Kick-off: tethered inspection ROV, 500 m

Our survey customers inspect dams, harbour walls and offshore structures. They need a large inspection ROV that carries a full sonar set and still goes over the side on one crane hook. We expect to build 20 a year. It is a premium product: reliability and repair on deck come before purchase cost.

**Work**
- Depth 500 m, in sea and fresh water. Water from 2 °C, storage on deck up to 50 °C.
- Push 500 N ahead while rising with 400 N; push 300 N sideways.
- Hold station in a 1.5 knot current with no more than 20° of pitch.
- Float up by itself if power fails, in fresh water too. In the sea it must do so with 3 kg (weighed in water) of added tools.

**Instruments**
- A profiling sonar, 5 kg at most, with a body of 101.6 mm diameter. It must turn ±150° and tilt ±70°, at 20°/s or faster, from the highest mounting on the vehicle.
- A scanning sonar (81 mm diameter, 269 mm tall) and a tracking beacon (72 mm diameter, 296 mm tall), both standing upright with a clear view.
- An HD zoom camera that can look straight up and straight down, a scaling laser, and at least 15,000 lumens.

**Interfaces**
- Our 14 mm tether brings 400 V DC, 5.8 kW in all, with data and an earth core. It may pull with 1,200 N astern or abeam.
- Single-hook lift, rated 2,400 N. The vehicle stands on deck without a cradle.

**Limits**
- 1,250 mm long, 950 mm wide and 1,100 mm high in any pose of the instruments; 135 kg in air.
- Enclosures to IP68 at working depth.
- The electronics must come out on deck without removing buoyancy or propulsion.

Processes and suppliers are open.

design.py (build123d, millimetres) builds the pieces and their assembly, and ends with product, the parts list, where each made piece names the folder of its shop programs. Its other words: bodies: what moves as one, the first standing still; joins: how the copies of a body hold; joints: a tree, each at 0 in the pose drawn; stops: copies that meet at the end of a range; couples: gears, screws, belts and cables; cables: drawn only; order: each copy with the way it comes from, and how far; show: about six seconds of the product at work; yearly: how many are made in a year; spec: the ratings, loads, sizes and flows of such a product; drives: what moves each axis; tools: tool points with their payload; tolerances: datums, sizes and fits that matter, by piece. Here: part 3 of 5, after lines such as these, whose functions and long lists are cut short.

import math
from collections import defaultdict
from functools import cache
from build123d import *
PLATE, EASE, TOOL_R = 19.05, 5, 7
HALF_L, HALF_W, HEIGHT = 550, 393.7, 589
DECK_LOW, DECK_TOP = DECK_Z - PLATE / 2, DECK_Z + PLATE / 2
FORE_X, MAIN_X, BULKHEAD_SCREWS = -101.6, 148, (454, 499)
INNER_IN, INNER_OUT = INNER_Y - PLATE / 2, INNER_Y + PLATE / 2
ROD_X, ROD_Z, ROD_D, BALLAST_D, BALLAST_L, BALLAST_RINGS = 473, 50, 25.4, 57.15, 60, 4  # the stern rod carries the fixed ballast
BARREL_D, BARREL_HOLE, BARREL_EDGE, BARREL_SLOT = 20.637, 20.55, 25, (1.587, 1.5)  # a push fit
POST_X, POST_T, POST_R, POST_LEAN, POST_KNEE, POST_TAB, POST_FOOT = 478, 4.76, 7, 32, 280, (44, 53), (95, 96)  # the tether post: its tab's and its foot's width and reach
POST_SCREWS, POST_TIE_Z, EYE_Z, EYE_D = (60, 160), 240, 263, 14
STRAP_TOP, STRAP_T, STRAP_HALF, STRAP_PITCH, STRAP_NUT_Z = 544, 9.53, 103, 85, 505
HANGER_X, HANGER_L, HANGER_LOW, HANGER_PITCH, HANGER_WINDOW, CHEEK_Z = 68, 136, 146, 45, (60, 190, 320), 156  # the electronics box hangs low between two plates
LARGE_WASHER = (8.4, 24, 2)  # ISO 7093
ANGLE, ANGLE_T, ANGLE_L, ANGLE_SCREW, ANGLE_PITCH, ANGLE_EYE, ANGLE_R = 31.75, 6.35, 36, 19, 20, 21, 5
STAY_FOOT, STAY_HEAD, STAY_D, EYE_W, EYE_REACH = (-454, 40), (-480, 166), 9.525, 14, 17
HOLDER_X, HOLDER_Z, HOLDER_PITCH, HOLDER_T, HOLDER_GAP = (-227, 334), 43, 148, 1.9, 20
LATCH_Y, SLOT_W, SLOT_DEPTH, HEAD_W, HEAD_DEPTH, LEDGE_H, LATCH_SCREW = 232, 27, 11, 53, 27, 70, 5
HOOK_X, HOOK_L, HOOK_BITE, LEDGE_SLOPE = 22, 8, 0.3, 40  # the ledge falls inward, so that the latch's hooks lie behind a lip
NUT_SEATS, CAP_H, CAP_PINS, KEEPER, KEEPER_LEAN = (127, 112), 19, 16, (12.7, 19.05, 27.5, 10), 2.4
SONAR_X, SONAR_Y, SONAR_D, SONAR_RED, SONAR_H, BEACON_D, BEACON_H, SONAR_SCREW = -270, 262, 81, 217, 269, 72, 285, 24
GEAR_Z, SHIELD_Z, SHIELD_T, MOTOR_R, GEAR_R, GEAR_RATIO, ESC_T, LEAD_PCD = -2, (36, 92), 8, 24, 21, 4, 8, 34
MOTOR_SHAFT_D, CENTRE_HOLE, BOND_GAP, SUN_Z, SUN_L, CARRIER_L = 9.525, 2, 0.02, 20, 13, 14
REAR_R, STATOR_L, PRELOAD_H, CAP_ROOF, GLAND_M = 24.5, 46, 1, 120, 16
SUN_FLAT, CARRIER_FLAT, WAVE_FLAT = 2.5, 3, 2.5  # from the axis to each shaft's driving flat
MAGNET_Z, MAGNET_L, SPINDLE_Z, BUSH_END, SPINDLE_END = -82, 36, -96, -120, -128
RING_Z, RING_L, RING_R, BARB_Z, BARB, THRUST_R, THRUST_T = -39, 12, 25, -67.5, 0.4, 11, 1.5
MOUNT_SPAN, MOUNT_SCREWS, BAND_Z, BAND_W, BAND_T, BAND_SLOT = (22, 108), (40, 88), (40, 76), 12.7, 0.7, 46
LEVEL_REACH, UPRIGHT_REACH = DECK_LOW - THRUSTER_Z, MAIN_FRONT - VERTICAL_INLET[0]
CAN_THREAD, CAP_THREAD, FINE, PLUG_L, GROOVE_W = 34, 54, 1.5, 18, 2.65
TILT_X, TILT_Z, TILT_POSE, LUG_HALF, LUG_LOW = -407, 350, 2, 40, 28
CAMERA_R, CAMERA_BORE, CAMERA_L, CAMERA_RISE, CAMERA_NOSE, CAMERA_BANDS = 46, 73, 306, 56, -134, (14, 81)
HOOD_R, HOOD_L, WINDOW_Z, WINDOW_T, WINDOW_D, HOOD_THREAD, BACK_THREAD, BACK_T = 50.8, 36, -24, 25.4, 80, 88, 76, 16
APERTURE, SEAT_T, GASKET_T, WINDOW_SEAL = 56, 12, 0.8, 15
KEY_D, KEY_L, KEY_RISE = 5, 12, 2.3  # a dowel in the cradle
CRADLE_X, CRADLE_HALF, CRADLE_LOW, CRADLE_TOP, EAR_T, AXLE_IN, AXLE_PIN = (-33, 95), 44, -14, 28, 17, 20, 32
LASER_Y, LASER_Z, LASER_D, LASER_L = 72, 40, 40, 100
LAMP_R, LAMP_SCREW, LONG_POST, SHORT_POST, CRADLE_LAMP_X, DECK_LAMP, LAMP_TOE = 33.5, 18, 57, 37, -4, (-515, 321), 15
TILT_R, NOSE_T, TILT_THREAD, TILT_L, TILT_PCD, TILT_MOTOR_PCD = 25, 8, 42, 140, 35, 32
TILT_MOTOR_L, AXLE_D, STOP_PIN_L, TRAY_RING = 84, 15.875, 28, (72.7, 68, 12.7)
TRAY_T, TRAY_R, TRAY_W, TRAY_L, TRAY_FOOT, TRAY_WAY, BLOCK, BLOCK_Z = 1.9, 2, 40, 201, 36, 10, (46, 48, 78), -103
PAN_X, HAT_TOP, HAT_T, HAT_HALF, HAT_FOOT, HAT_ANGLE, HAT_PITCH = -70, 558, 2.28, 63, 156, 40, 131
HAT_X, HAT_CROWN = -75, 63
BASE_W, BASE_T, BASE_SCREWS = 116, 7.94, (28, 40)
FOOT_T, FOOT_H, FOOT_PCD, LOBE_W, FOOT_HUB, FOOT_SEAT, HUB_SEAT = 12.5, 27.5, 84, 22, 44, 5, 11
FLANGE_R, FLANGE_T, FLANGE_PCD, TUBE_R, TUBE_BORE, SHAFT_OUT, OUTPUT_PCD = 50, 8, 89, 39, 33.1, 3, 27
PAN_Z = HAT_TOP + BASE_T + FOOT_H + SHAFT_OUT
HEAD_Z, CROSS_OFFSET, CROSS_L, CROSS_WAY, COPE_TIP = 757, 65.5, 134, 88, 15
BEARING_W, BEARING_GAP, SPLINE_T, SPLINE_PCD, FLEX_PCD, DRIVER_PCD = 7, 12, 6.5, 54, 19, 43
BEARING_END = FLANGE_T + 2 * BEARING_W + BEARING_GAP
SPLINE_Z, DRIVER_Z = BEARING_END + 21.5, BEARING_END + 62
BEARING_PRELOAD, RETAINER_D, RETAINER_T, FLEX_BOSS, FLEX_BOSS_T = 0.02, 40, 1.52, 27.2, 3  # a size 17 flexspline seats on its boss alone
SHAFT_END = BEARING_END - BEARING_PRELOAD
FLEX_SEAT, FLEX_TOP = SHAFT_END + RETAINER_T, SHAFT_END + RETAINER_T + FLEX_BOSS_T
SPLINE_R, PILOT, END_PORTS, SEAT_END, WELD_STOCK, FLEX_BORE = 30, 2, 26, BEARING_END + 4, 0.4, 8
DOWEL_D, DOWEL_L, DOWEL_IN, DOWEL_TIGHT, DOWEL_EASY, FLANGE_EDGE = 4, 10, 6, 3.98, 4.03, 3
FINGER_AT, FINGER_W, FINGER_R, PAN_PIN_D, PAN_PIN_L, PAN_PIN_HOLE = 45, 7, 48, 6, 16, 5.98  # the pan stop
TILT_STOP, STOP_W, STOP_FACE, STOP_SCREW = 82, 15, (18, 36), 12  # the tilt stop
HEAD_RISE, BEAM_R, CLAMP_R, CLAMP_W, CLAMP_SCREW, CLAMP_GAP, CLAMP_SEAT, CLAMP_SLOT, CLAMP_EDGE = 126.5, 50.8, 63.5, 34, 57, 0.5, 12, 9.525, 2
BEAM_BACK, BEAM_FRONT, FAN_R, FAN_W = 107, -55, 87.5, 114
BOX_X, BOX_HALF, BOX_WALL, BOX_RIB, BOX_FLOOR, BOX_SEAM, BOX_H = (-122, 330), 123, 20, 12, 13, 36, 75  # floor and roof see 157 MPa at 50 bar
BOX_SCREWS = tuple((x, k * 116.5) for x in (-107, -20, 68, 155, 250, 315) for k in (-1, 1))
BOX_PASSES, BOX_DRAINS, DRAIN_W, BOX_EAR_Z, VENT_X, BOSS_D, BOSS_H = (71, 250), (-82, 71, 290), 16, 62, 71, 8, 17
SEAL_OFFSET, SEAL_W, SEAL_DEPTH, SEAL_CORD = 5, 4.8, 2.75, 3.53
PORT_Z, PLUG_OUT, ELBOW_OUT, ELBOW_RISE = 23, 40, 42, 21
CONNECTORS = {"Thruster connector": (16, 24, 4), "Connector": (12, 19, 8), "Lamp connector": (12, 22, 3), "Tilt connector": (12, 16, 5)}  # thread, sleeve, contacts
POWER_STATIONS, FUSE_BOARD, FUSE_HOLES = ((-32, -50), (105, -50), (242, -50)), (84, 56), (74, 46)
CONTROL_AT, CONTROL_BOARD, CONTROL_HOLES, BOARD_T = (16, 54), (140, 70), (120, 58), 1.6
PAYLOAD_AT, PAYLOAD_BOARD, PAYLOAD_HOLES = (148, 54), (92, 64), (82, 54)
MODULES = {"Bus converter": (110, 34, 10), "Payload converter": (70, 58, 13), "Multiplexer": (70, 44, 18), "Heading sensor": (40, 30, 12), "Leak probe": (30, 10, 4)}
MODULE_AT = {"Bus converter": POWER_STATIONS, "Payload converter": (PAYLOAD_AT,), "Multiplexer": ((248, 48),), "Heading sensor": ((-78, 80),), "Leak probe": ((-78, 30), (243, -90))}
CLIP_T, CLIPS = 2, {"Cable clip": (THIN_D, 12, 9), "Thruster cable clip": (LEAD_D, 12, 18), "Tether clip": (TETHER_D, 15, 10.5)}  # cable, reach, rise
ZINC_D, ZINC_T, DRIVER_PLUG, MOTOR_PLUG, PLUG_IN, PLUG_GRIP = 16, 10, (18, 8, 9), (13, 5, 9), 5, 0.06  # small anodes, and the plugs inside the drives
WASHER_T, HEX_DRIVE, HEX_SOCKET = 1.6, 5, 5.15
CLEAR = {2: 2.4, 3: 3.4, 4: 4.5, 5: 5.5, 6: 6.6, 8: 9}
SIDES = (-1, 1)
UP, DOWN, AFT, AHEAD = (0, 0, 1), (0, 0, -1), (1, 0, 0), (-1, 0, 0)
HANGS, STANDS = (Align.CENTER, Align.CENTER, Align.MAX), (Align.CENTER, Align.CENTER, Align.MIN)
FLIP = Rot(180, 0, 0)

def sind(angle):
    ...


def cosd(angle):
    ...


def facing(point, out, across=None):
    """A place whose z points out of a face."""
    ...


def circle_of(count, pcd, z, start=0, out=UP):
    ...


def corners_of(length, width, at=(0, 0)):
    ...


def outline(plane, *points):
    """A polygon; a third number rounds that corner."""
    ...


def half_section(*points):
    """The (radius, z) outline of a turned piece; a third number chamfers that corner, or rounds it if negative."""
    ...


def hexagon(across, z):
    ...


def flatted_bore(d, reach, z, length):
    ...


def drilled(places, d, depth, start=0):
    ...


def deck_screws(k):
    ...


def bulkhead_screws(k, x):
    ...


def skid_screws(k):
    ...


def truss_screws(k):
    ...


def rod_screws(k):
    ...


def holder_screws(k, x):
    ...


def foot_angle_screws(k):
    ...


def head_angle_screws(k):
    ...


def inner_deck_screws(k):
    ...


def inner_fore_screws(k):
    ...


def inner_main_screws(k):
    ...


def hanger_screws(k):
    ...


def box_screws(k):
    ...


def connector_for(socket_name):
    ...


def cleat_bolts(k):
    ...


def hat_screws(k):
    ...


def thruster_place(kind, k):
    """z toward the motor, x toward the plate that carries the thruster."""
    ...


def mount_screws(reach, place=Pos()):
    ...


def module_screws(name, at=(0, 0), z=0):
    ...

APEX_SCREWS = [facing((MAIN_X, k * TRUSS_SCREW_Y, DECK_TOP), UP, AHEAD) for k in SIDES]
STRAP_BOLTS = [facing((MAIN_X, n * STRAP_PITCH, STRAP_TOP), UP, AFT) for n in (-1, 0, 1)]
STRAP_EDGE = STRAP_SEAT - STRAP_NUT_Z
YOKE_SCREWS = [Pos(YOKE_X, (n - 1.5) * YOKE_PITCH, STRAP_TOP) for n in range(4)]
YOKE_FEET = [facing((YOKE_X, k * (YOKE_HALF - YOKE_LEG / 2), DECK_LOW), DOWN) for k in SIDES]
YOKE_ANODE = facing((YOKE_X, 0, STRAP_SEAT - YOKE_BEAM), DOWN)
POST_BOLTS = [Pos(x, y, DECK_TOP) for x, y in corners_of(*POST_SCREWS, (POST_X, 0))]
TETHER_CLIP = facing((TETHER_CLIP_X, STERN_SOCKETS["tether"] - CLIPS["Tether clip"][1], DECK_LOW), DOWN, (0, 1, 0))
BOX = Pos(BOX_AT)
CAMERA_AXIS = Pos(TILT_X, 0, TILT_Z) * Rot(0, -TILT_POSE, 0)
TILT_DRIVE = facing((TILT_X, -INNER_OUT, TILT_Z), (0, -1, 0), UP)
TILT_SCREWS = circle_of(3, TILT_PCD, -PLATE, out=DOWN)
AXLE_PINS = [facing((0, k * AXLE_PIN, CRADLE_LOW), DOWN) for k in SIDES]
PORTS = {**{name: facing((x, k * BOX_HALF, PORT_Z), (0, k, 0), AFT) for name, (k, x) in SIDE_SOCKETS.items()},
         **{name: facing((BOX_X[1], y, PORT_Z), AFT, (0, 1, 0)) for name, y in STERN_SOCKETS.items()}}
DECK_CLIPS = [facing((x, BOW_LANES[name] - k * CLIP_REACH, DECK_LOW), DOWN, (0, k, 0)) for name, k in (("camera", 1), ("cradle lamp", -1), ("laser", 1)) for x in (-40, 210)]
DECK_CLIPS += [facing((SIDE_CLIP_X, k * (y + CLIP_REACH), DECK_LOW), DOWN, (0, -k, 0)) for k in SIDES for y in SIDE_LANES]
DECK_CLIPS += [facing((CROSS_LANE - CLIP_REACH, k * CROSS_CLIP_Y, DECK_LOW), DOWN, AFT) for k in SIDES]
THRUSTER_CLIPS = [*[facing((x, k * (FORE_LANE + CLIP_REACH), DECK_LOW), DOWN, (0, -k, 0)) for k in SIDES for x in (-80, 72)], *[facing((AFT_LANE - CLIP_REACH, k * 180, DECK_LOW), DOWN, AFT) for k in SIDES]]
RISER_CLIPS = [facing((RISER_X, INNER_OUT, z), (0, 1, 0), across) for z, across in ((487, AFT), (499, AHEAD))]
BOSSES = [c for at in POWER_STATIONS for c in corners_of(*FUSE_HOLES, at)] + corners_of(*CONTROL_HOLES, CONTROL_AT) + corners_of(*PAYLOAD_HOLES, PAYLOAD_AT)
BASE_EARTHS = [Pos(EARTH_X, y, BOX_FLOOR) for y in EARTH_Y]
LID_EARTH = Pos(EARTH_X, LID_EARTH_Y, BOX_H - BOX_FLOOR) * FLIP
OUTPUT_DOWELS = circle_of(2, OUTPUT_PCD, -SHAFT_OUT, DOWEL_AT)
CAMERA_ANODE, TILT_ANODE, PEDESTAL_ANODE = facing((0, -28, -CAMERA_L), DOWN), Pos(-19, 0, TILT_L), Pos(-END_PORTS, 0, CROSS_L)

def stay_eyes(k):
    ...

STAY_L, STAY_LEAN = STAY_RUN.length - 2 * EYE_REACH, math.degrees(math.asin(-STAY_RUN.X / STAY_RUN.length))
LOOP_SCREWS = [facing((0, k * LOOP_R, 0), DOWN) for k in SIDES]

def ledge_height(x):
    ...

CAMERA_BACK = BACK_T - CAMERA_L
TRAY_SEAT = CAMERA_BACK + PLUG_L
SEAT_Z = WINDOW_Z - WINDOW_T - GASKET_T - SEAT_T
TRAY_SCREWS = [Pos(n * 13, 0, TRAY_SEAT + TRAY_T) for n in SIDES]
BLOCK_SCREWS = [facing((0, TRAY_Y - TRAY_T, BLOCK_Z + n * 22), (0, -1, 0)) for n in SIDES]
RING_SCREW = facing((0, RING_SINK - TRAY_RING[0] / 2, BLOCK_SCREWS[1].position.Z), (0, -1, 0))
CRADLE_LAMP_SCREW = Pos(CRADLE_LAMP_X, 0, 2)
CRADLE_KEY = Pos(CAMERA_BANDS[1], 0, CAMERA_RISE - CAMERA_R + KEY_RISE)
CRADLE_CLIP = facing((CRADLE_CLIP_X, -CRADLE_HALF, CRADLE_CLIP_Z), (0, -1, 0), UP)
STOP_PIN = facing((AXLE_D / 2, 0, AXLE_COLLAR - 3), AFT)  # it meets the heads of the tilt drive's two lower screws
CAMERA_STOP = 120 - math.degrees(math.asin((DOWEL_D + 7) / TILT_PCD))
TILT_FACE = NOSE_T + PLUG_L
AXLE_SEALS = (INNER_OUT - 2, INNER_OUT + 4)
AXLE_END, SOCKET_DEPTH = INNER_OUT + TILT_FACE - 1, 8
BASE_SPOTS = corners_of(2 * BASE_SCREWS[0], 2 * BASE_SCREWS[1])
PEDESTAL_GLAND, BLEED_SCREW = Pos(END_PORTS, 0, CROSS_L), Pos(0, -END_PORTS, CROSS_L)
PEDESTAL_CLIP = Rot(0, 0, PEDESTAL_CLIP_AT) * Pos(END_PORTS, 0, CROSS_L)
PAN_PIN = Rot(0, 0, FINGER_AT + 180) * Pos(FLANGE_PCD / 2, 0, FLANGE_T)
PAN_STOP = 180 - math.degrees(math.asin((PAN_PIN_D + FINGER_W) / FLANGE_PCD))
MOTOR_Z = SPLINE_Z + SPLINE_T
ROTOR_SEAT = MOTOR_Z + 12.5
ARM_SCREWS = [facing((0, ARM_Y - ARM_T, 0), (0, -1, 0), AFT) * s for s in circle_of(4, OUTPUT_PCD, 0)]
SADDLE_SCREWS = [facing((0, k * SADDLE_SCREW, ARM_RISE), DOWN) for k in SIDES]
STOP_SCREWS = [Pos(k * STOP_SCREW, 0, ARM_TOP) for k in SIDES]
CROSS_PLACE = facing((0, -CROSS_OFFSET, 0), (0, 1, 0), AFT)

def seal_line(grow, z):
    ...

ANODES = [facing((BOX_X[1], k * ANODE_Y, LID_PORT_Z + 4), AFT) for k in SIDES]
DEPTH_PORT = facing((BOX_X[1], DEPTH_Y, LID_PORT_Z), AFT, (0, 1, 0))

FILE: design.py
@cache
def make_vent_plug():
    """Shuts the port through which the box is vacuum tested; a bonded washer seals it."""
    with BuildPart() as vent:
        revolve(half_section((0, -13), (6, -13, 1), (6, -2.5), (4.8, -2.5), (4.8, 0), (12.5, 0, 0.5), (12.5, 8, 0.8), (0, 8)), Axis.Z)  # M12 x 1.5
        drilled(circle_of(2, CAP_PINS, 8, 100), 3, 4)  # for the cap nuts' pin spanner
    return vent.part


def bare_board(size, holes):
    with BuildPart() as board:
        with BuildSketch():
            Rectangle(*size)
            with Locations(*corners_of(*holes)):
                Circle(1.6, mode=Mode.SUBTRACT)
        extrude(amount=BOARD_T)
    return board.part


@cache
def make_fuse_board():
    return bare_board(FUSE_BOARD, FUSE_HOLES)


@cache
def make_control_board():
    return bare_board(CONTROL_BOARD, CONTROL_HOLES)


@cache
def make_payload_board():
    return bare_board(PAYLOAD_BOARD, PAYLOAD_HOLES)


# ======================================================================== Bought parts
KEY = {2: 1.5, 3: 2.5, 4: 3, 5: 4, 6: 5, 7: 5, 8: 6}
CAP_HEAD = {2: 3.8, 3: 5.5, 4: 7, 5: 8.5, 6: 10, 8: 13}


@cache
def screw(standard, m, length):
    tip = [(0, -length), (m / 2, -length, m / 10)]
    with BuildPart() as part:
        if standard == "ISO10642":
            revolve(half_section(*tip, (m / 2, -0.62 * m), (1.12 * m, 0), (0, 0)), Axis.Z)
            extrude(hexagon(KEY[m - 1], 0), -0.44 * m, mode=Mode.SUBTRACT)
        elif standard == "ISO4762":
            revolve(half_section(*tip, (m / 2, 0), (CAP_HEAD[m] / 2, 0), (CAP_HEAD[m] / 2, m, m / 10), (0, m)), Axis.Z)
            extrude(hexagon(KEY[m], m), -0.55 * m, mode=Mode.SUBTRACT)
        elif standard == "ISO4026":
            revolve(half_section(*tip, (m / 2, 0), (0, 0)), Axis.Z)
            extrude(hexagon(m / 2, 0), -m, mode=Mode.SUBTRACT)
        elif standard == "ISO7380":
            revolve(half_section(*tip, (m / 2, 0), (0.875 * m, 0), (0.875 * m, 0.1 * m), (0.7 * m, 0.35 * m), (0.42 * m, 0.55 * m), (0, 0.55 * m)), Axis.Z)
            extrude(hexagon(KEY[m - 1], 0.55 * m), -0.35 * m, mode=Mode.SUBTRACT)
        else:
            revolve(half_section(*tip, (m / 2, 0), (0, 0)), Axis.Z)
            extrude(hexagon(10, 0), 4)
    return part.part


@cache
def ring(bore, outside, length, edge=0):
    corner = (edge,) if edge else ()
    with BuildPart() as part:
        revolve(half_section((bore / 2, 0, *corner), (outside / 2, 0, *corner), (outside / 2, length, *corner), (bore / 2, length, *corner)) if bore else
                half_section((0, 0), (outside / 2, 0, *corner), (outside / 2, length, *corner), (0, length)), Axis.Z)
    return part.part


@cache
def race(bore, outside, width, pitch_d):
    """One ring of a ball bearing."""
    inner = outside < pitch_d
    with BuildPart() as part:
        add(ring(bore, outside, width, 0.3))
        with Locations((0, 0, width / 2)):
            Torus(pitch_d / 2, width / 9 + 0.05 * inner, mode=Mode.SUBTRACT if inner else Mode.ADD)
    return part.part


@cache
def o_ring(bore):
    with BuildPart() as part:
        Torus(bore / 2 + 1, 1)
    return part.part


@cache
def stud(length):
    with BuildPart() as part:
        Cylinder(4, length, align=HANGS)
    return part.part


@cache
def flanged_bush(bore, outside, length, flange, thickness):
    with BuildPart() as part:
        revolve(half_section((bore / 2, -length, 0.3), (outside / 2, -length, 0.3), (outside / 2, 0), (flange / 2, 0), (flange / 2, thickness), (bore / 2, thickness, 0.3)), Axis.Z)
    return part.part


@cache
def make_thrust_ring():
    with BuildPart() as washer:
        add(ring(8.2, 2 * THRUST_R, THRUST_T))
        with Locations((0, 0, THRUST_T)), PolarLocations(0, 3):  # grooves that feed the face with water
            Box(2 * THRUST_R + 1, 1.5, 0.5, align=HANGS, mode=Mode.SUBTRACT)
    return washer.part


@cache
def make_propeller_bush():
    with BuildPart() as bush:
        add(flanged_bush(8.04, 12.04, SPINDLE_Z - BUSH_END - 4, 18, 2))
        with Locations((0, 0, 2)), PolarLocations(0, 3):  # grooves that feed the face with water
            Box(19, 1.5, 0.5, align=HANGS, mode=Mode.SUBTRACT)
    return bush.part


@cache
def keyed_plug(size, grip=0):
    """One corner is cut off, so that it goes in one way round only; its socket is narrower by grip."""
    length, width, height = size[0] - grip, size[1] - grip, size[2]
    with BuildPart() as plug_body:
        extrude(outline(Plane.XY.offset(-PLUG_IN), (-length / 2, -width / 2), (length / 2, -width / 2), (length / 2, width / 2 - 2), (length / 2 - 2, width / 2), (-length / 2, width / 2)), height)
    return plug_body.part


@cache
def lock_nut(m):
    across, flats, height = {6: (10, 5.2, 7), 8: (13, 6.8, 9.2)}[m]  # ISO 7040
    with BuildPart() as nut:
        extrude(hexagon(across, 0), flats)
        Cylinder(across / 2 - 0.5, height, align=STANDS)
        Hole(m / 2)
    return nut.part


@cache
def make_e_clip():
    with BuildPart() as clip:
        with BuildSketch():
            Circle(5.5)
            Circle(2.5, mode=Mode.SUBTRACT)
            Rectangle(6, 4.1, align=(Align.MIN, Align.CENTER), mode=Mode.SUBTRACT)
        extrude(amount=0.7)
    return clip.part


@cache
def make_retaining_ring():
    with BuildPart() as clip:
        add(ring(2 * RING_R - 3, 2 * RING_R + 1.9, 1))
        Box(2 * RING_R, 8, 3, align=(Align.MIN, Align.CENTER, Align.CENTER), mode=Mode.SUBTRACT)
    return clip.part


@cache
def make_rod_end():
    """The bolt lies along z, the shank runs toward +x, cocked by the stay's lean."""
    with BuildPart() as end:
        with Locations(Rot(0, STAY_LEAN, 0)):
            Cylinder(10, 6.5)
            with Locations(Pos(8, 0, 0) * Rot(0, 90, 0)):
                Cylinder(3, EYE_REACH + 6, align=STANDS)
                Cylinder(3.2, EYE_REACH - 8, align=STANDS)
        Cylinder(4.5, EYE_W)
        Hole(3.02)
    return end.part


def band_outline(radius, corner_x, corner_y, grow):
    """A band round a tube and over two corners on its +x side."""
    reach = math.hypot(corner_x, corner_y)
    touch = math.degrees(math.atan2(corner_y, corner_x) + math.acos(radius / reach))
    r = radius + grow
    with BuildSketch() as shape:
        with BuildLine():
            ThreePointArc((r * cosd(touch), r * sind(touch)), (-r, 0), (r * cosd(touch), -r * sind(touch)))
            y = corner_y + (grow - grow * cosd(touch)) / sind(touch)
            Polyline((r * cosd(touch), -r * sind(touch)), (corner_x + grow, -y), (corner_x + grow, y), (r * cosd(touch), r * sind(touch)))
        make_face()
    return shape.sketch


@cache
def band_clamp(radius, corner_x, corner_y, worm):
    with BuildPart() as clamp:
        extrude(band_outline(radius, corner_x, corner_y, BAND_T), BAND_W / 2, both=True)
        with Locations(Rot(0, 0, worm) * Pos(radius + 4, 0, 0)):
            Box(9, 17, BAND_W + 1)
            Box(9 - 2 * BAND_T, 17, BAND_W + 1 - 2 * BAND_T, mode=Mode.SUBTRACT)
            with Locations((0.5, 2, 0)):
                Cylinder(3.6, 27, rotation=(90, 0, 0))
                Cylinder(2.3, 27, rotation=(90, 0, 0), mode=Mode.SUBTRACT)  # the worm screw's socket
        extrude(band_outline(radius, corner_x, corner_y, -0.03), BAND_W, both=True, mode=Mode.SUBTRACT)
    return clamp.part


@cache
def make_latch():
    """It is stretched 6 mm as fitted, and 5 more to lift its hooks over the ledge's lip."""
    near, far = HOOK_X - HOOK_L / 2, HOOK_X + HOOK_L / 2
    with BuildPart() as latch:
        extrude(outline(Plane.XZ, (1, 24), (7, 24), (9, 55), (14, 80), (far, 90), (far, 104), (17, 104), (6, 76), (1, 55)), HEAD_W / 2, both=True)
        with BuildSketch(Plane.YZ):
            Polygon((0, 24), (11, 24), (11, 86), (15, 92), (19, 88), (24, 88), (24, 104), (0, 104), align=None)
            mirror(about=Plane.YZ)
            with Locations((0, 59)):
                Circle(7.5, mode=Mode.SUBTRACT)
            with Locations((0, 35)):
                RectangleRounded(14, 24, 3, mode=Mode.SUBTRACT)
        extrude(amount=30, mode=Mode.INTERSECT)
        for k in SIDES:
            extrude(outline(Plane.XZ.offset(k * 21.5), (near, ledge_height(near) - HOOK_BITE), (far, ledge_height(far) - HOOK_BITE), (far, 92), (near - 3, 92)), 2.5, both=True)
        with Locations((LATCH_SCREW - 0.5, 0, 0)):
            Box(13, 23, 25, align=STANDS)
            Cylinder(2.5, 30, align=STANDS)
        drilled([facing((LATCH_SCREW, 0, 0), DOWN)], 5, 14)
    return latch.part


@cache
def make_grommet():
    groove, lip = TRAY_WAY / 2, TRAY_WAY / 2 + 1.5
    with BuildPart() as grommet:
        revolve(half_section((2.6, -1.5), (lip, -1.5, 0.6), (lip, 0), (groove, 0), (groove, TRAY_T), (lip, TRAY_T), (lip, TRAY_T + 1.5, 0.6), (2.6, TRAY_T + 1.5)), Axis.Z)
    return grommet.part


@cache
def make_earth_lug():
    with BuildPart() as lug:
        Cylinder(4.5, 0.8, align=STANDS)
        Box(4, 12, 0.8, align=(Align.CENTER, Align.MIN, Align.MIN))
        with Locations((0, 10, 0)):
            Cylinder(2.2, 8, align=STANDS)
        Hole(2.15)
    return lug.part


@cache
def cable_clip(d, reach, rise):
    r = d / 2 + 0.1
    with BuildPart() as clip:
        with BuildSketch(Plane.XZ):
            Polygon((-6, 0), (reach - r, 0), (reach - r, rise), (reach - r - 1.5, rise), (reach - r - 1.5, CLIP_T), (-6, CLIP_T), align=None)
            with Locations((reach, rise)):
                Circle(r + 1.7)
                Circle(r + 0.05, mode=Mode.SUBTRACT)
        extrude(amount=5, both=True)
        drilled([Pos(0, 0, CLIP_T)], CLEAR[4], CLIP_T)
    return clip.part


@cache
def gland(m):
    """A compression gland: until its nut is tightened the cable slides in it and stands still while gland and cap are screwed home."""
    r = m / 2
    with BuildPart() as body:
        revolve(half_section((0, -12), (r, -12, 0.8), (r, 0), (r + 4.5, 0), (r + 4.5, 2), (r + 1, 4), (r + 1, 14, 1.5), (0, 14)), Axis.Z)
        extrude(hexagon(m + 3, 2), 6)
    return body.part

@cache
def make_compensator():
    """The sea and a spring press on its piston through the hole in its end, so that the oil stands a little over the depth's pressure."""
    with BuildPart() as compensator:
        revolve(half_section((0, -12), (6, -12, 0.8), (6, 0), (9, 0), (9, 16), (19, 16, 1), (19, 96, 1.5), (0, 96)), Axis.Z)
        extrude(hexagon(19, 3), 10)
        drilled([Pos(0, 0, 96)], 4, 6)
    return compensator.part


@cache
def connector(name):
    """A wet-mate bulkhead connector with its keyed plug and locking sleeve."""
    m, sleeve_d, _ = CONNECTORS[name]
    r, sleeve_r = m / 2, sleeve_d / 2
    with BuildPart() as body:
        revolve(half_section((0, -BOX_WALL), (r, -BOX_WALL, 0.8), (r, 0), (r + 1.5, 0), (r + 1.5, 10), (sleeve_r, 10), (sleeve_r, 28), (r + 1, 28), (r - 1, PLUG_OUT), (0, PLUG_OUT)), Axis.Z)
        extrude(hexagon(m + 5, 0), 7)
    return body.part


@cache
def make_tether_inlet():
    """Its keyed plug is moulded onto the tether as an elbow, which points up to the deck."""
    r = GLAND_M / 2
    with BuildPart() as inlet:
        revolve(half_section((0, -BOX_WALL), (r, -BOX_WALL, 0.8), (r, 0), (9.5, 0), (9.5, 10), (12, 10), (12, 28), (10, 28), (10, ELBOW_OUT + 10, 2), (0, ELBOW_OUT + 10)), Axis.Z)
        extrude(hexagon(21, 0), 7)
        with Locations(facing((0, 0, ELBOW_OUT), (0, 1, 0))):
            Cylinder(9, ELBOW_RISE, align=STANDS)
    return inlet.part


@cache
def make_depth_sensor():
    with BuildPart() as sensor:
        revolve(half_section((0, -BOX_WALL), (6, -BOX_WALL, 0.8), (6, 0), (7, 0), (7, 12), (2, 12), (2, 6), (0, 6)), Axis.Z)
        extrude(hexagon(17, 0), 6)
    return sensor.part


@cache
def module(name):
    length, width, height = MODULES[name]
    with BuildPart() as part:
        Box(length, width, 3, align=STANDS)
        Box(length - 16, width, height, align=STANDS)
        drilled(module_screws(name, z=3), CLEAR[3], 3)
    return part.part


@cache
def make_gear_ring():
    with BuildPart() as case:
        revolve(half_section((10.2, 0), (GEAR_R, 0, 0.6), (GEAR_R, 37, 0.6), (4.5, 37), (4.5, 35.2), (17.6, 35.2), (17.6, 13.8), (10.2, 13.8)), Axis.Z)
    return case.part


@cache
def make_gear_carrier():
    with BuildPart() as carrier:
        revolve(half_section((0, 0.2), (10.1, 0.2), (10.1, 14), (16.5, 14), (16.5, 21.9), (0, 21.9)), Axis.Z)
        flatted_bore(8, CARRIER_FLAT, 0, CARRIER_L)
        with Locations(*circle_of(3, 23.4, 21.9)):
            Cylinder(5.75, 13, align=STANDS)
    return carrier.part


@cache
def make_sun_gear():
    with BuildPart() as gear:
        Cylinder(5.8, SUN_L, align=STANDS)
        flatted_bore(6, SUN_FLAT, 0, SUN_L)
    return gear.part


@cache
def make_wave_generator():
    with BuildPart() as wave:
        add(ring(0, 40.8, SPLINE_T, 0.3))
        flatted_bore(6, WAVE_FLAT, 0, SPLINE_T)
    return wave.part


@cache
def make_thruster_driver():
    with BuildPart() as driver:
        Cylinder(22, ESC_T, align=STANDS)
        drilled([Pos(0, 0, 1)], 14, 1)
        with Locations((0, 0, ESC_T)):
            add(keyed_plug(DRIVER_PLUG, PLUG_GRIP), mode=Mode.SUBTRACT)
    return driver.part


@cache
def make_flexspline():
    boss, diaphragm = FLEX_BOSS / 2, FLEX_SEAT + 1
    with BuildPart() as cup:
        revolve(half_section((FLEX_BORE / 2, FLEX_SEAT), (boss, FLEX_SEAT), (boss, diaphragm), (21, diaphragm), (21, MOTOR_Z), (20.5, MOTOR_Z), (20.5, FLEX_TOP), (FLEX_BORE / 2, FLEX_TOP)), Axis.Z)
        drilled(circle_of(6, FLEX_PCD, FLEX_TOP), CLEAR[5], FLEX_BOSS_T)
    return cup.part


@cache
def make_circular_spline():
    with BuildPart() as spline:
        add(ring(42.2, 2 * SPLINE_R, SPLINE_T))
        drilled(circle_of(12, SPLINE_PCD, SPLINE_T), CLEAR[3], SPLINE_T)
    return spline.part


@cache
def make_servo_driver():
    with BuildPart() as driver:
        Cylinder(24, BOARD_T, align=STANDS)
        Box(24, 24, 6, rotation=(0, 0, 45), align=STANDS)
        drilled(circle_of(2, DRIVER_PCD, BOARD_T, 45), CLEAR[2], BOARD_T)
    return driver.part


@cache
def make_tilt_gearmotor():
    with BuildPart() as motor:
        revolve(half_section((3.05, 0), (19.2, 0), (19.2, 3), (13, 3), (13, 42), (12.5, 42), (12.5, TILT_MOTOR_L, 1), (0, TILT_MOTOR_L), (0, 8), (3.05, 8)), Axis.Z)
        with Locations((0, 0, TILT_MOTOR_L)):
            add(keyed_plug(MOTOR_PLUG, PLUG_GRIP), mode=Mode.SUBTRACT)
        drilled(circle_of(2, TILT_MOTOR_PCD, 3, 90), CLEAR[3], 3)
    return motor.part


@cache
def make_tilt_gearmotor_shaft():
    with BuildPart() as shaft:
        Cylinder(3, 7.9, align=STANDS)
        extrude(hexagon(HEX_DRIVE, 0), -SOCKET_DEPTH)
    return shaft.part


@cache
def make_camera_block():
    with BuildPart() as block:
        Box(*BLOCK)
        drilled([Pos(0, 0, BLOCK[2] / 2)], 36, 2)
        drilled([Pos(0, 0, -BLOCK_Z) * s * Pos(0, 0, -TRAY_T) for s in BLOCK_SCREWS], 3, 6)
    return block.part


LAMP_FOOT = facing((LAMP_R - 1, 0, -LAMP_SCREW), (1, 0, 0))


@cache
def make_lamp():
    """It shines along +z; the mounting screw comes from +x."""
    with BuildPart() as lamp:
        revolve(half_section((0, -17), (8, -17), (23, -1), (23, 0), (LAMP_R, 0, -2), (LAMP_R, -32, -2), (25, -32), (25, -42), (29, -42, 1), (29, -46), (28, -47), (29, -48), (29, -52, 1),
                             (19, -52), (19, -60, 2), (7, -60), (7, -78), (0, -78)), Axis.Z)
        drilled([LAMP_FOOT * Pos(0, 0, 3)], 17, 3)
        drilled([LAMP_FOOT], 6, 12)
        spare = [Rot(0, 0, a) * LAMP_FOOT for a in range(60, 360, 60)]  # the collar's other mounting flats
        with Locations(*spare):
            Box(22, LAMP_R, 2, align=STANDS, mode=Mode.SUBTRACT)
        drilled(spare, 12, 4)
    return lamp.part


@cache
def make_laser():
    with BuildPart() as laser:
        revolve(half_section((3, 0), (LASER_D / 2, 0, 1), (LASER_D / 2, LASER_L, 1.5), (8, LASER_L), (8, LASER_L - 8), (0, LASER_L - 8), (0, 12), (3, 12)), Axis.Z)
    return laser.part


SONAR_FEET = [facing((n * SONAR_SCREW, 0, 0), DOWN) for n in SIDES]


@cache
def make_sonar_body():
    with BuildPart() as body:
        Cylinder(SONAR_D / 2, SONAR_RED, align=STANDS)
        drilled(SONAR_FEET, 6, 14)
        with Locations(facing((SONAR_D / 2 - 2, 0, SONAR_RED - 30), AFT)):  # the spare signal port
            Cylinder(8, 20, align=STANDS)
            with Locations(*circle_of(6, 9, 20)):
                Cylinder(1, 7, align=STANDS)
    return body.part


@cache
def make_beacon():
    r = BEACON_D / 2
    with BuildPart() as beacon:
        revolve(half_section((0, 0), (r, 0), (r, BEACON_H - 62), (r + 1.2, BEACON_H - 62), (r + 1.2, BEACON_H - 42), (r, BEACON_H - 42), (r, BEACON_H, 0.8), (7.5, BEACON_H + 11), (0, BEACON_H + 11)), Axis.Z)
        with Locations((r + 6, -18, BEACON_H - 58)):  # its depth and wet switch probe
            Cylinder(6, 67, align=STANDS)
            with Locations((-7, 3, 0)):
                Box(14, 8, 14, rotation=(0, 0, -23), align=STANDS)
        drilled(SONAR_FEET, 6, 14)
    return beacon.part


@cache
def make_multibeam():
    """Its axis is x; the half-round transducer looks ahead."""
    with BuildPart() as sonar:
        with BuildSketch(Plane.XZ):
            with BuildLine():
                ThreePointArc((BEAM_FRONT - 9.5, FAN_R), (BEAM_FRONT - 9.5 - FAN_R, 0), (BEAM_FRONT - 9.5, -FAN_R))
                Polyline((BEAM_FRONT - 9.5, -FAN_R), (BEAM_FRONT, -FAN_R), (BEAM_FRONT, FAN_R), (BEAM_FRONT - 9.5, FAN_R))
            make_face()
        extrude(amount=FAN_W / 2, both=True)
        fillet([e for e in sonar.edges() if abs(e.center().Y) > 1 and e.center().X < BEAM_FRONT - 1], 3)
        with Locations(facing((BEAM_FRONT, 0, 0), AFT)):
            Cylinder(BEAM_R, BEAM_BACK - BEAM_FRONT, align=STANDS)
            Cylinder(8, BEAM_BACK - BEAM_FRONT + 12, align=STANDS)
    return sonar.part


@cache
def make_box_seal():
    with BuildPart() as seal:
        path = seal_line(0, BOX_SEAM - SEAL_DEPTH + SEAL_CORD / 2).wire()
        with BuildSketch(Plane(path @ 0, z_dir=path % 0)):
            Circle(SEAL_CORD / 2)
        sweep(path=path)
    return seal.part


# ======================================================================== Assembly, in its order
# Screws, struts, coupling cans and bearing rings go in with a thread locker or retaining compound; the other threads in the sea are greased against galling.
PLACES, BODIES = defaultdict(list), {"frame": []}
ORDER, JOINS, JOINTS, COUPLES, DRIVES, STOPS, CABLES = [], [], [], [], [], [], []


def toward(place, way):
    return [round(v, 5) for v in (place * Pos(way)).position - place.position]


def spot(place, *point):
    return [round(v, 3) for v in (place * Pos(*point)).position]


def copy(piece, place, body="frame"):
    PLACES[piece].append(place)
    name = f"{piece}-{len(PLACES[piece])}"
    BODIES.setdefault(body, []).append(name)
    return name


def put(steps, names, way, travel, **how):
    steps.append({"put": names, "from": list(way), "travel": travel, **how})


def fit(steps, piece, place, way=UP, travel=100, body="frame", **how):
    """Places a copy and puts it in from way, which is given in the piece's own axes."""
    name, way = copy(piece, place, body), toward(place, way)
    last = steps[-1] if steps else {}
    if last.get("put", [""])[0].rpartition("-")[0] == piece and last.get("from") == way and not how:
        last["put"].append(name)
    else:
        put(steps, [name], way, travel, **how)
    return name


def fasten(steps, piece, places, body="frame"):
    return [fit(steps, piece, place, UP, int(piece.rpartition("x")[2]) + 3, body) for place in places]


def fasten_on_washers(steps, piece, places, body="frame"):
    for place in places:
        fit(steps, "Washer M6", place, UP, 15, body)
    fasten(steps, piece, [place * Pos(0, 0, WASHER_T) for place in places], body)


def bolt_through_deck(places):
    """A large washer spreads each bolt's pull over the plastic."""
    for place in places:
        fit(ORDER, "Large washer", place, UP, 15)
    fasten(ORDER, "Cap screw M8x40", [place * Pos(0, 0, LARGE_WASHER[2]) for place in places])


def pin_eye(steps, eye):
    """A stay's rod end is bolted to the angle ahead of it."""
    fasten(steps, "Hex bolt M6x30", [facing(eye - Vector(EYE_W / 2 + ANGLE_T, 0, 0), AHEAD)])
    fit(steps, "Lock nut M6", facing(eye + Vector(EYE_W / 2, 0, 0), AFT), UP, 12)


def stretch_on(steps, piece, place, body="frame"):
    """Rings are stretched or sprung into place; a band is unscrewed, wrapped round and tightened by its worm."""
    name = copy(piece, place, body)
    steps.append({"put": [name], "in_place": "opened"})
    return name


def group(steps, name, inner, way, travel, **how):
    steps.append({"group": name, "steps": inner})
    steps.append({"put": ["@" + name], **(how or {"from": list(way), "travel": travel})})


def bearing(steps, size, place, way, travel, outer_body, inner_body, housing=None):
    outer, inner = copy(f"Bearing {size} outer", place, outer_body), copy(f"Bearing {size} inner", place, inner_body)
    put(steps, [outer, inner], toward(place, way), travel)
    if housing:
        JOINS.append([outer, housing, "press"])
    return inner


def barrel_nuts(places, plate, grip=PLATE, edge=BARREL_EDGE, piece="Barrel nut"):
    for place in places:
        JOINS.append([fit(ORDER, piece, place * Pos(0, 0, -grip - edge) * Rot(0, 90, 0), UP, PLATE + 3), plate, "press"])


def bolt_up(places, plate):
    barrel_nuts(places, plate)
    fasten(ORDER, "Flush screw M6x55", places)


def protect(steps, place, body="frame"):
    """A zinc for a housing that the plastic frame insulates; its screw makes the contact in a bare thread."""
    fit(steps, "Small anode", place, UP, 15, body)
    fasten(steps, "Cap screw M4x16", [place * Pos(0, 0, ZINC_T)], body)


def earth(steps, place):
    fit(steps, "Serrated washer", place, UP, 30)
    fit(steps, "Earth lug", place * Pos(0, 0, 0.5), UP, 30)
    fasten(steps, "Cap screw M4x6", [place * Pos(0, 0, 1.3)])


def clip_on(piece, places, steps=ORDER, body="frame", screw_piece="Cap screw M4x16"):
    for place in places:
        fit(steps, piece, place, UP, 20, body)
    fasten(steps, screw_piece, [place * Pos(0, 0, CLIP_T) for place in places], body)


def stop_at(joint, ends, between):
    STOPS.extend({"joint": joint, "at": round(end, 1), "between": pair} for end, pair in zip(ends, between))
    return [round(end, 1) for end in ends]


def build_camera_tilt():
    """The inner plates with the cradle between them, and the drive on the port plate."""
    steps, drive, at, body = [], [], TILT_DRIVE, "camera"
    fit(steps, "Port inner plate", Pos())
    nose = fit(drive, "Tilt nose", at)
    JOINS.append([fit(drive, "Axle bush", at * Pos(0, 0, -PLATE) * FLIP, UP, 15), nose, "press"])
    port, starboard, shaft = (*[CAMERA_AXIS * facing((0, 0, 0), (0, k, 0), UP) for k in SIDES], [])
    axle_copy = fit(shaft, "Drive axle", port, body=body)
    for z in AXLE_SEALS:
        stretch_on(shaft, "O-ring 9", port * Pos(0, 0, z + GROOVE_W / 2), body)
    group(drive, "drive axle", shaft, (0, 1, 0), 60)
    case, output = copy("Tilt gearmotor", at * Pos(0, 0, TILT_FACE)), copy("Tilt gearmotor shaft", at * Pos(0, 0, TILT_FACE) * Rot(0, 0, TILT_POSE), body)
    put(drive, [case, output], (0, -1, 0), 30)
    fasten(drive, "Cap screw M3x8", [at * s for s in circle_of(2, TILT_MOTOR_PCD, TILT_FACE + 3, 90)])
    JOINS.append([fit(drive, "Motor plug", at * Pos(0, 0, TILT_FACE + TILT_MOTOR_L), UP, 10), case, "press"])
    stretch_on(drive, "O-ring 41", at * Pos(0, 0, NOSE_T + 2.35 + GROOVE_W / 2))
    fit(drive, "Tilt can", at, UP, 120)
    fit(drive, "Penetrator", at * Pos(0, 0, TILT_L), UP, 20)
    protect(drive, at * TILT_ANODE)
    group(steps, "tilt drive", drive, (0, -1, 0), 140)
    fasten(steps, "Flush screw M4x25", [at * TILT_SCREWS[0]])
    for place in TILT_SCREWS[1:]:
        fit(steps, "Washer M4", at * place, UP, 5)
    heads = fasten(steps, "Cap screw M4x25", [at * s * Pos(0, 0, 0.8) for s in TILT_SCREWS[1:]])
    pin = fit(steps, "Camera stop pin", port * STOP_PIN * Pos(0, 0, 0.5 - AXLE_D), UP, 20, body)
    JOINS.append([pin, axle_copy, "press"])
    swing = stop_at("camera tilt", [TILT_POSE + k * CAMERA_STOP for k in SIDES], [[pin, head] for head in heads])
    fit(steps, "Cradle", CAMERA_AXIS, (0, 1, 0), 40, body)
    fit(steps, "Stub axle", starboard, UP, 40, body)
    fasten(steps, "Flush screw M4x25", [CAMERA_AXIS * s for s in AXLE_PINS], body)
    clip_on("Cable clip", [CAMERA_AXIS * CRADLE_CLIP], steps, body)
    plate = []
    cheek = fit(plate, "Starboard inner plate", Pos())
    JOINS.append([fit(plate, "Axle bush", facing((TILT_X, INNER_IN, TILT_Z), (0, -1, 0)), UP, 15), cheek, "press"])
    group(steps, "starboard cheek", plate, (0, 1, 0), 40)
    group(ORDER, "centre plates", steps, AHEAD, 720)
    JOINTS.append({"name": "camera tilt", "type": "hinge", "on": "frame", "moves": body, "at": [TILT_X, 0, TILT_Z], "axis": [0, 1, 0], "range": swing})
    DRIVES.append({"joint": "camera tilt", "by": [case, output], "rated": 3, "peak": 4.5, "speed": 45, "brake": False})


CAMERA = CAMERA_AXIS * facing((CAMERA_NOSE, 0, CAMERA_RISE), AHEAD, (0, -1, 0))
CRADLE_LAMP = CAMERA_AXIS * facing((CRADLE_LAMP_X - LAMP_SCREW, 0, CRADLE_LOW - LONG_POST - LAMP_R + 1), AHEAD, UP)
FIXED_LAMP = Pos(*DECK_LAMP, DECK_LOW - SHORT_POST - LAMP_R + 1) * Rot(0, 0, LAMP_TOE) * facing((-LAMP_SCREW, 0, 0), AHEAD, UP)
LASER = CAMERA_AXIS * facing((CRADLE_X[0], LASER_Y, LASER_Z), AHEAD, UP)


def build_camera():
    steps, back, port, at, body = [], [], [], CAMERA, "camera"
    fit(ORDER, "Long lamp post", CAMERA_AXIS * Pos(CRADLE_LAMP_X, 0, CRADLE_LOW - LONG_POST), DOWN, 30, body)
    fit(ORDER, "Lamp", CRADLE_LAMP, (-1, 0, 0), 30, body)
    fasten_on_washers(ORDER, "Cap screw M6x85", [CAMERA_AXIS * CRADLE_LAMP_SCREW], body)
    fit(ORDER, "Laser", LASER, UP, 100, body)
    fasten_on_washers(ORDER, "Cap screw M6x30", [LASER * Pos(0, 0, -EAR_T) * FLIP], body)
    fit(ORDER, "Camera dowel", CAMERA_AXIS * CRADLE_KEY * Pos(0, 0, -KEY_L), UP, 15, body)
    tube = fit(steps, "Camera tube", at, body=body)
    fit(steps, "Window seat", at * Pos(0, 0, SEAT_Z), UP, 45, body)
    fit(steps, "Window gasket", at * Pos(0, 0, SEAT_Z + SEAT_T), UP, 30, body)
    fit(port, "Camera window", at * Pos(0, 0, WINDOW_Z - WINDOW_T), body=body)
    stretch_on(port, "O-ring 77", at * Pos(0, 0, WINDOW_Z - WINDOW_T + WINDOW_SEAL + GROOVE_W / 2), body)
    group(steps, "camera port", port, toward(at, UP), 30)
    fit(steps, "Camera hood", at, UP, 30, body)
    fit(back, "Camera back", at, body=body)
    stretch_on(back, "O-ring 75", at * Pos(0, 0, CAMERA_BACK + 2.35 + GROOVE_W / 2), body)
    fit(back, "Penetrator", at * Pos(0, 0, -CAMERA_L) * FLIP, UP, 20, body)
    protect(back, at * CAMERA_ANODE, body)
    fit(back, "Camera tray", at, UP, 20, body)
    stretch_on(back, "Grommet", at * Pos(0, 0, TRAY_SEAT), body)
    fasten(back, "Cap screw M4x8", [at * s for s in TRAY_SCREWS], body)
    fit(back, "Camera block", at * Pos(0, 0, BLOCK_Z), (0, 1, 0), 30, body)
    fasten(back, "Cap screw M3x6", [at * BLOCK_SCREWS[0]], body)
    fit(back, "Tray ring", at, UP, 30, body)
    fasten(back, "Flush screw M3x16", [at * RING_SCREW], body)
    group(steps, "camera insert", back, toward(at, DOWN), 260)
    group(ORDER, "camera", steps, toward(CAMERA_AXIS, UP), 200)
    for x in CAMERA_BANDS:
        band = stretch_on(ORDER, "Camera band", CAMERA_AXIS * facing((x, 0, CAMERA_RISE), AFT, DOWN), body)
        JOINS.extend([[band, tube, "clamp"], [band, "Cradle-1", "clamp"]])


def build_box():
    steps, lid, at = [], [], BOX
    fit(steps, "Box base", at)
    for name, port in PORTS.items():
        fit(steps, connector_for(name), at * port, UP, 25)
    for name, spots in MODULE_AT.items():
        for x, y in spots:
            fit(steps, name, at * Pos(x, y, BOX_FLOOR), UP, 40)
    fasten(steps, "Cap screw M3x8", [at * s for name, spots in MODULE_AT.items() for xy in spots for s in module_screws(name, xy, BOX_FLOOR + 3)])
    for place in BASE_EARTHS:
        earth(steps, at * place)
    for piece, (x, y) in [("Fuse board", xy) for xy in POWER_STATIONS] + [("Control board", CONTROL_AT), ("Payload board", PAYLOAD_AT)]:
        fit(steps, piece, at * Pos(x, y, BOX_FLOOR + BOSS_H), UP, 30)
    fasten(steps, "Cap screw M3x8", [at * Pos(x, y, BOX_FLOOR + BOSS_H + BOARD_T) for x, y in BOSSES])
    fit(steps, "Box seal", at, UP, 20)
    fit(lid, "Box lid", at)
    earth(lid, at * LID_EARTH)
    group(steps, "bonded lid", lid, UP, 50)
    fasten(steps, "Cap screw M5x40", [at * facing((x, y, 6), DOWN) for x, y in BOX_SCREWS])
    fit(steps, "Depth sensor", at * DEPTH_PORT, UP, 25)
    for place in ANODES:
        fit(steps, "Anode", at * place, UP, 20)
    fasten(steps, "Cap screw M6x25", [at * place * Pos(0, 0, 15) for place in ANODES])
    fit(steps, "Bonded washer", at * Pos(VENT_X, 0, BOX_H), UP, 10)
    fit(steps, "Vent plug", at * Pos(VENT_X, 0, BOX_H + 1.5), UP, 20)
    group(ORDER, "electronics box", steps, AHEAD, 870)  # it slides in and out at the bow; floats, foam and thrusters stay on
    fasten(ORDER, "Flush screw M6x30", box_screws(-1) + box_screws(1))


def build_ballast():
    steps, at = [], facing((ROD_X, 0, ROD_Z), (0, 1, 0), UP)
    fit(steps, "Stern rod", at)
    for n in range(BALLAST_RINGS):
        place = at * Pos(0, 0, (n - BALLAST_RINGS / 2) * BALLAST_L)
        fit(steps, "Ballast ring", place, UP, HALF_W + BALLAST_RINGS * BALLAST_L)
        fasten(steps, "Set screw M8x16", [place * facing((ROD_D / 2 + 16, 0, BALLAST_L / 2), AFT)])
    group(ORDER, "ballast", steps, DOWN, 90)
    fasten(ORDER, "Flush screw M6x35", rod_screws(-1) + rod_screws(1))


def build_tether_post():
    steps, tie = [], facing((POST_X, -POST_T, POST_TIE_Z), (0, -1, 0))
    for turn in (0, 180):
        fit(steps, "Tether post", Pos(POST_X, 0, 0) * Rot(0, 0, turn), (0, -1, 0), 20)
    fasten(steps, "Cap screw M8x25", [tie])
    fit(steps, "Lock nut M8", tie * Pos(0, 0, -2 * POST_T) * FLIP, UP, 18)
    group(ORDER, "tether post", steps, DOWN, 30)
    bolt_through_deck(POST_BOLTS)
    for place in POST_BOLTS:
        fit(ORDER, "Lock nut M8", place * Pos(0, 0, -PLATE - POST_T) * FLIP, UP, 18)


def build_lifting_point(bulkhead):
    strap, yoke, seat = [], [], Pos(MAIN_X, 0, STRAP_TOP)
    fit(strap, "Lifting loop", seat)
    fit(strap, "Lifting strap", seat * Pos(0, 0, -STRAP_T), DOWN, 20)
    fasten(strap, "Cap screw M8x25", [seat * s * Pos(0, 0, STRAP_T) for s in LOOP_SCREWS])
    group(ORDER, "lifting point", strap, UP, 30)
    barrel_nuts(STRAP_BOLTS, bulkhead, STRAP_T, STRAP_EDGE, "Steel barrel nut")
    fasten(ORDER, "Hex bolt M6x50", STRAP_BOLTS)
    fit(yoke, "Lifting yoke", Pos())
    protect(yoke, YOKE_ANODE)
    group(ORDER, "lifting yoke", yoke, AFT, 40)
    fasten(ORDER, "Flush screw M6x75", [s for k in SIDES for s in inner_main_screws(k)])
    bolt_through_deck(YOKE_FEET)
    fasten(ORDER, "Flush screw M8x25", YOKE_SCREWS)


def build_frame():
    deck = fit(ORDER, "Deck", Pos())
    for k, turn in ((1, 0), (-1, 180)):
        bolt_up(hanger_screws(k), fit(ORDER, "Box hanger", Pos(HANGER_X, 0, 0) * Rot(0, 0, turn), DOWN, 30))
    build_camera_tilt()
    bolt_up([s for k in SIDES for s in inner_deck_screws(k)], deck)
    truss = fit(ORDER, "Truss", Pos(), DOWN, 30)
    bolt_up(APEX_SCREWS, truss)
    build_tether_post()
    for kind in ("fore", "aft"):
        for k in SIDES:
            bolt_up(mount_screws(LEVEL_REACH, thruster_place(kind, k)), fit(ORDER, "Level mount", thruster_place(kind, k), (-1, 0, 0), 60))
    fore = {k: fit(ORDER, "Fore bulkhead", Pos(FORE_X, 0, 0) * Rot(0, 0, turn), UP, 130) for k, turn in ((1, 0), (-1, 180))}
    for k, plate in zip(SIDES, ("Port inner plate-1", "Starboard inner plate-1")):
        bolt_up(inner_fore_screws(k), fore[k])
        barrel_nuts(inner_main_screws(k), plate, 2 * PLATE, piece="Steel barrel nut")
        barrel_nuts(hat_screws(k), plate, HAT_T)
        barrel_nuts(cleat_bolts(k), plate, 0)
    fasten_on_washers(ORDER, "Hex bolt M6x35", [s for k in SIDES for s in cleat_bolts(k)])
    clip_on("Cable clip", DECK_CLIPS + RISER_CLIPS)
    clip_on("Thruster cable clip", THRUSTER_CLIPS)
    clip_on("Tether clip", [TETHER_CLIP])
    main = fit(ORDER, "Main bulkhead", Pos(), UP, 140)
    build_lifting_point(main)
    for k in SIDES:
        mount, at = [], thruster_place("vertical", k)
        plate, screws = fit(mount, "Upright mount", at), mount_screws(UPRIGHT_REACH, at)
        JOINS.extend([fit(mount, "Barrel nut", s * Pos(0, 0, -PLATE - BARREL_EDGE) * Rot(0, 90, 0), UP, PLATE + 3), plate, "press"] for s in screws)
        group(ORDER, f"upright mount {k + 2}", mount, toward(at, UP), 160)
        fasten(ORDER, "Flush screw M6x55", screws)
    for k, piece in zip(SIDES, ("Port side", "Starboard side")):
        fit(ORDER, piece, Pos(), (0, k, 0), 40)
        for places, plate in ((deck_screws(k), deck), (bulkhead_screws(k, FORE_X), fore[k]), (bulkhead_screws(k, MAIN_X), main), (truss_screws(k), truss)):
            bolt_up(places, plate)
    build_ballast()
    for k in SIDES:
        for x, gap, piece in zip(HOLDER_X, (0, HOLDER_GAP), ("Flush screw M6x30", "Flush screw M6x50")):
            screws = holder_screws(k, x)
            fasten(ORDER, piece, screws)
            for s in screws if gap else ():
                fit(ORDER, "Holder spacer", s * Pos(0, 0, -PLATE) * FLIP, UP, 40)
            fit(ORDER, "Ballast holder", facing((x, k * (HALF_W - gap), HOLDER_Z), (0, -k, 0), (k, 0, 0)), UP, 20)
            for s in screws:
                fit(ORDER, "Lock nut M6", s * Pos(0, 0, -PLATE - gap - HOLDER_T) * FLIP, UP, 15)
        fit(ORDER, "Stay angle", facing((STAY_FOOT[0], k * HALF_W, STAY_FOOT[1]), (0, 0, -k), AFT), (0, 1, 0), 20)
        fasten(ORDER, "Flush screw M6x25", foot_angle_screws(k))
        foot, head = stay_eyes(k)
        stay, run = [], head - foot
        fit(stay, "Stay", facing((foot + head) / 2, run))
        for eye, way in ((foot, 1), (head, -1)):
            fit(stay, "Rod end", facing(eye, (way, 0, 0), (0, way * run.Y, way * run.Z)), (-cosd(STAY_LEAN), 0, sind(STAY_LEAN)), 20)
        fit(stay, "Stay angle", facing((STAY_HEAD[0], k * STAY_HEAD[1], DECK_LOW), (0, -1, 0), AHEAD), (1, 0, 0), 20)
        pin_eye(stay, head)
        group(ORDER, f"stay {k + 2}", stay, AFT, 12)
        fasten(ORDER, "Flush screw M6x25", head_angle_screws(k))
        pin_eye(ORDER, foot)
    bolt_up(skid_screws(-1) + skid_screws(1), fit(ORDER, "Skid", Pos(), DOWN, 60))
    fit(ORDER, "Short lamp post", Pos(*DECK_LAMP, DECK_LOW - SHORT_POST), DOWN, 30)
    fit(ORDER, "Lamp", FIXED_LAMP, (-1, 0, 0), 30)
    fasten(ORDER, "Flush screw M6x65", [Pos(*DECK_LAMP, DECK_TOP)])

def build_drive(name, at, case, output):
    """One pan or tilt cartridge; returns its steps."""
    steps, motor, rotor_body = [], [], name + " rotor"
    cap = fit(steps, "Drive cap", at if name == "pan" else at * Rot(0, 0, 60), body=case)
    stretch_on(steps, "O-ring 39.5", at * Pos(0, 0, 5 - GROOVE_W / 2), case)
    stretch_on(steps, "O-ring 63", at * Pos(0, 0, FLANGE_T + 2 + GROOVE_W / 2), case)
    races = [bearing(steps, 6807, at * Pos(0, 0, FLANGE_T), UP, 35, case, output, cap)]
    for piece, body in (("Outer spacer", case), ("Inner spacer", output)):
        fit(steps, piece, at * Pos(0, 0, FLANGE_T + BEARING_W), UP, 25, body)
    races.append(bearing(steps, 6807, at * Pos(0, 0, BEARING_END - BEARING_W), UP, 20, case, output, cap))
    shaft = fit(steps, "Drive shaft", at, DOWN, 45, output)
    JOINS.extend([fit(steps, "Output dowel", at * s * Pos(0, 0, DOWEL_IN - DOWEL_L), DOWN, 10, output), shaft, "press"] for s in OUTPUT_DOWELS)
    if name == "pan":
        JOINS.append([fit(steps, "Pan stop pin", at * PAN_PIN * Pos(0, 0, -PAN_PIN_L), DOWN, 12, case), cap, "press"])
    fit(steps, "Bearing retainer", at * Pos(0, 0, SHAFT_END), UP, 20, output)
    flexspline = fit(steps, "Flexspline", at, UP, 20, output)
    fasten(steps, "Cap screw M5x12", [at * s for s in circle_of(6, FLEX_PCD, FLEX_TOP)], output)
    fit(steps, "Spline spacer", at, UP, 35, case)
    fit(steps, "Circular spline", at * Pos(0, 0, SPLINE_Z), UP, 15, case)
    holder = fit(motor, "Motor holder", at, body=case)
    small = [bearing(motor, 688, at * Pos(0, 0, z), UP, 40, case, rotor_body, holder) for z in (ROTOR_SEAT - 10, ROTOR_SEAT - 5)]
    spindle = fit(motor, "Rotor shaft", at, UP, 45, rotor_body)
    wave = fit(motor, "Wave generator", at * Pos(0, 0, SPLINE_Z), DOWN, 15, rotor_body)
    stator = fit(motor, "Servo stator", at * Pos(0, 0, ROTOR_SEAT + 2.5), UP, 25, case)
    rotor = fit(motor, "Servo rotor", at * Pos(0, 0, ROTOR_SEAT + 3.5), UP, 25, rotor_body)
    magnet = fit(motor, "Encoder magnet", at * Pos(0, 0, DRIVER_Z - 4), UP, 10, rotor_body)
    fit(motor, "Servo driver", at * Pos(0, 0, DRIVER_Z), UP, 10, case)
    fasten(motor, "Cap screw M2x6", [at * s for s in circle_of(2, DRIVER_PCD, DRIVER_Z + BOARD_T, 45)], case)
    group(steps, name + " motor", motor, toward(at, UP), 15)
    fasten(steps, "Cap screw M3x40", [at * s for s in circle_of(6, SPLINE_PCD, MOTOR_Z + 6)], case)
    JOINS.extend([[part, shaft, "press"] for part in races] + [[part, spindle, "press"] for part in (*small, wave)] + [[rotor, spindle, "glue"], [magnet, spindle, "glue"], [stator, holder, "glue"]])
    JOINTS.append({"name": rotor_body, "type": "hinge", "on": case, "moves": rotor_body, "at": spot(at, 0, 0, MOTOR_Z), "axis": toward(at, UP)})
    COUPLES.append({"follows": rotor_body, "drive": name, "ratio": 100 if name == "pan" else -100, "between": [wave, flexspline], "unit": True})
    DRIVES.append({"joint": name, "by": [stator, rotor], "rated": 15, "peak": 35, "speed": 24, "brake": False})
    return steps


PAN = Pos(PAN_X, 0, PAN_Z)
HEAD = Pos(PAN_X, 0, HEAD_Z)
CROSS = HEAD * CROSS_PLACE
BEAM = HEAD * Pos(0, 0, HEAD_RISE)


def build_pedestal():
    tee, stand, head, base = [], [], [], Pos(PAN_X, 0, HAT_TOP + BASE_T)
    pans = stop_at("pan", (-PAN_STOP, PAN_STOP), [["Pan stop pin-1", "Pedestal foot-1"]] * 2)  # the drivers find their zero against the stops, with their current held to 12 N m, and then keep 2 degrees off them
    tilts = stop_at("tilt", (-TILT_STOP, TILT_STOP), [["Tilt stop-1", "Column-1"]] * 2)
    JOINTS.append({"name": "pan", "type": "hinge", "on": "frame", "moves": "pedestal", "at": spot(PAN, 0, 0, 0), "axis": UP, "range": pans})
    JOINTS.append({"name": "tilt", "type": "hinge", "on": "pedestal", "moves": "head", "at": spot(HEAD, 0, 0, 0), "axis": [0, 1, 0], "range": tilts})
    JOINS.append([fit(tee, "Column", PAN, body="pedestal"), fit(tee, "Cross tube", CROSS, (0, -1, 0), 40, "pedestal"), "weld"])  # TIG, all round
    fit(tee, "Penetrator", CROSS * PEDESTAL_GLAND, UP, 20, "pedestal")
    protect(tee, CROSS * PEDESTAL_ANODE, "pedestal")
    clip_on("Cable clip", [CROSS * PEDESTAL_CLIP], tee, "pedestal", "Cap screw M4x8")
    for name, at, output in (("pan", PAN, "frame"), ("tilt", CROSS, "head")):
        group(tee, name + " cartridge", build_drive(name, at, "pedestal", output), toward(at, DOWN), 115)
        fasten(tee, "Flush screw M3x16", [at * s for s in circle_of(6, FLANGE_PCD, 0, 30, DOWN)], "pedestal")
    # The housing takes 0.4 litres of oil, under vacuum and with the cross tube's closed end uppermost; the last air leaves by the bleed screw. From 2 to 55 C and 50 bar that moves 17 ml.
    fit(tee, "Compensator", CROSS * Pos(0, 0, CROSS_L), UP, 20, "pedestal")
    fit(tee, "Bleed washer", CROSS * BLEED_SCREW, UP, 3, "pedestal")
    fasten(tee, "Cap screw M5x16", [CROSS * BLEED_SCREW * Pos(0, 0, 1)], "pedestal")
    fit(stand, "Base plate", Pos(PAN_X, 0, HAT_TOP))
    fit(stand, "Pedestal foot", base, UP, 20)
    fasten(stand, "Cap screw M6x12", [base * s for s in circle_of(4, FOOT_PCD, FOOT_SEAT)])
    group(stand, "pan and tilt unit", tee, UP, 20)
    fasten(stand, "Cap screw M5x25", [base * s for s in circle_of(4, OUTPUT_PCD, HUB_SEAT, out=DOWN)])
    fit(stand, "Pedestal bracket", Pos(HAT_X, 0, HAT_TOP - HAT_T), DOWN, 20)
    fasten(stand, "Button screw M6x10", [facing((PAN_X + x, y, HAT_TOP - HAT_T), DOWN) for x, y in BASE_SPOTS])
    group(ORDER, "pedestal", stand, UP, 120)
    for place in hat_screws(-1) + hat_screws(1):
        put(ORDER, [copy("Button screw M6x35", place)], UP, 38)
    fit(head, "Tilt arm", HEAD, body="head")
    fit(head, "Tilt stop", HEAD, DOWN, 20, "head")
    fasten(head, "Flush screw M5x16", [HEAD * s for s in STOP_SCREWS], "head")
    fit(head, "Sonar saddle", BEAM, UP, 20, "head")
    fasten(head, "Flush screw M6x16", [HEAD * s for s in SADDLE_SCREWS], "head")
    group(ORDER, "yoke", head, None, None, path=[[0, -6, 0], [0, 0, 140]])
    fasten(ORDER, "Cap screw M5x16", [HEAD * s for s in ARM_SCREWS], "head")
    sonar = fit(ORDER, "Multibeam", BEAM, UP, 160, "head")
    JOINS.append([fit(ORDER, "Sonar clamp", BEAM, UP, 100, "head"), sonar, "clamp"])
    fasten(ORDER, "Cap screw M4x20", [BEAM * Pos(0, k * CLAMP_SCREW, CLAMP_SEAT) for k in SIDES], "head")
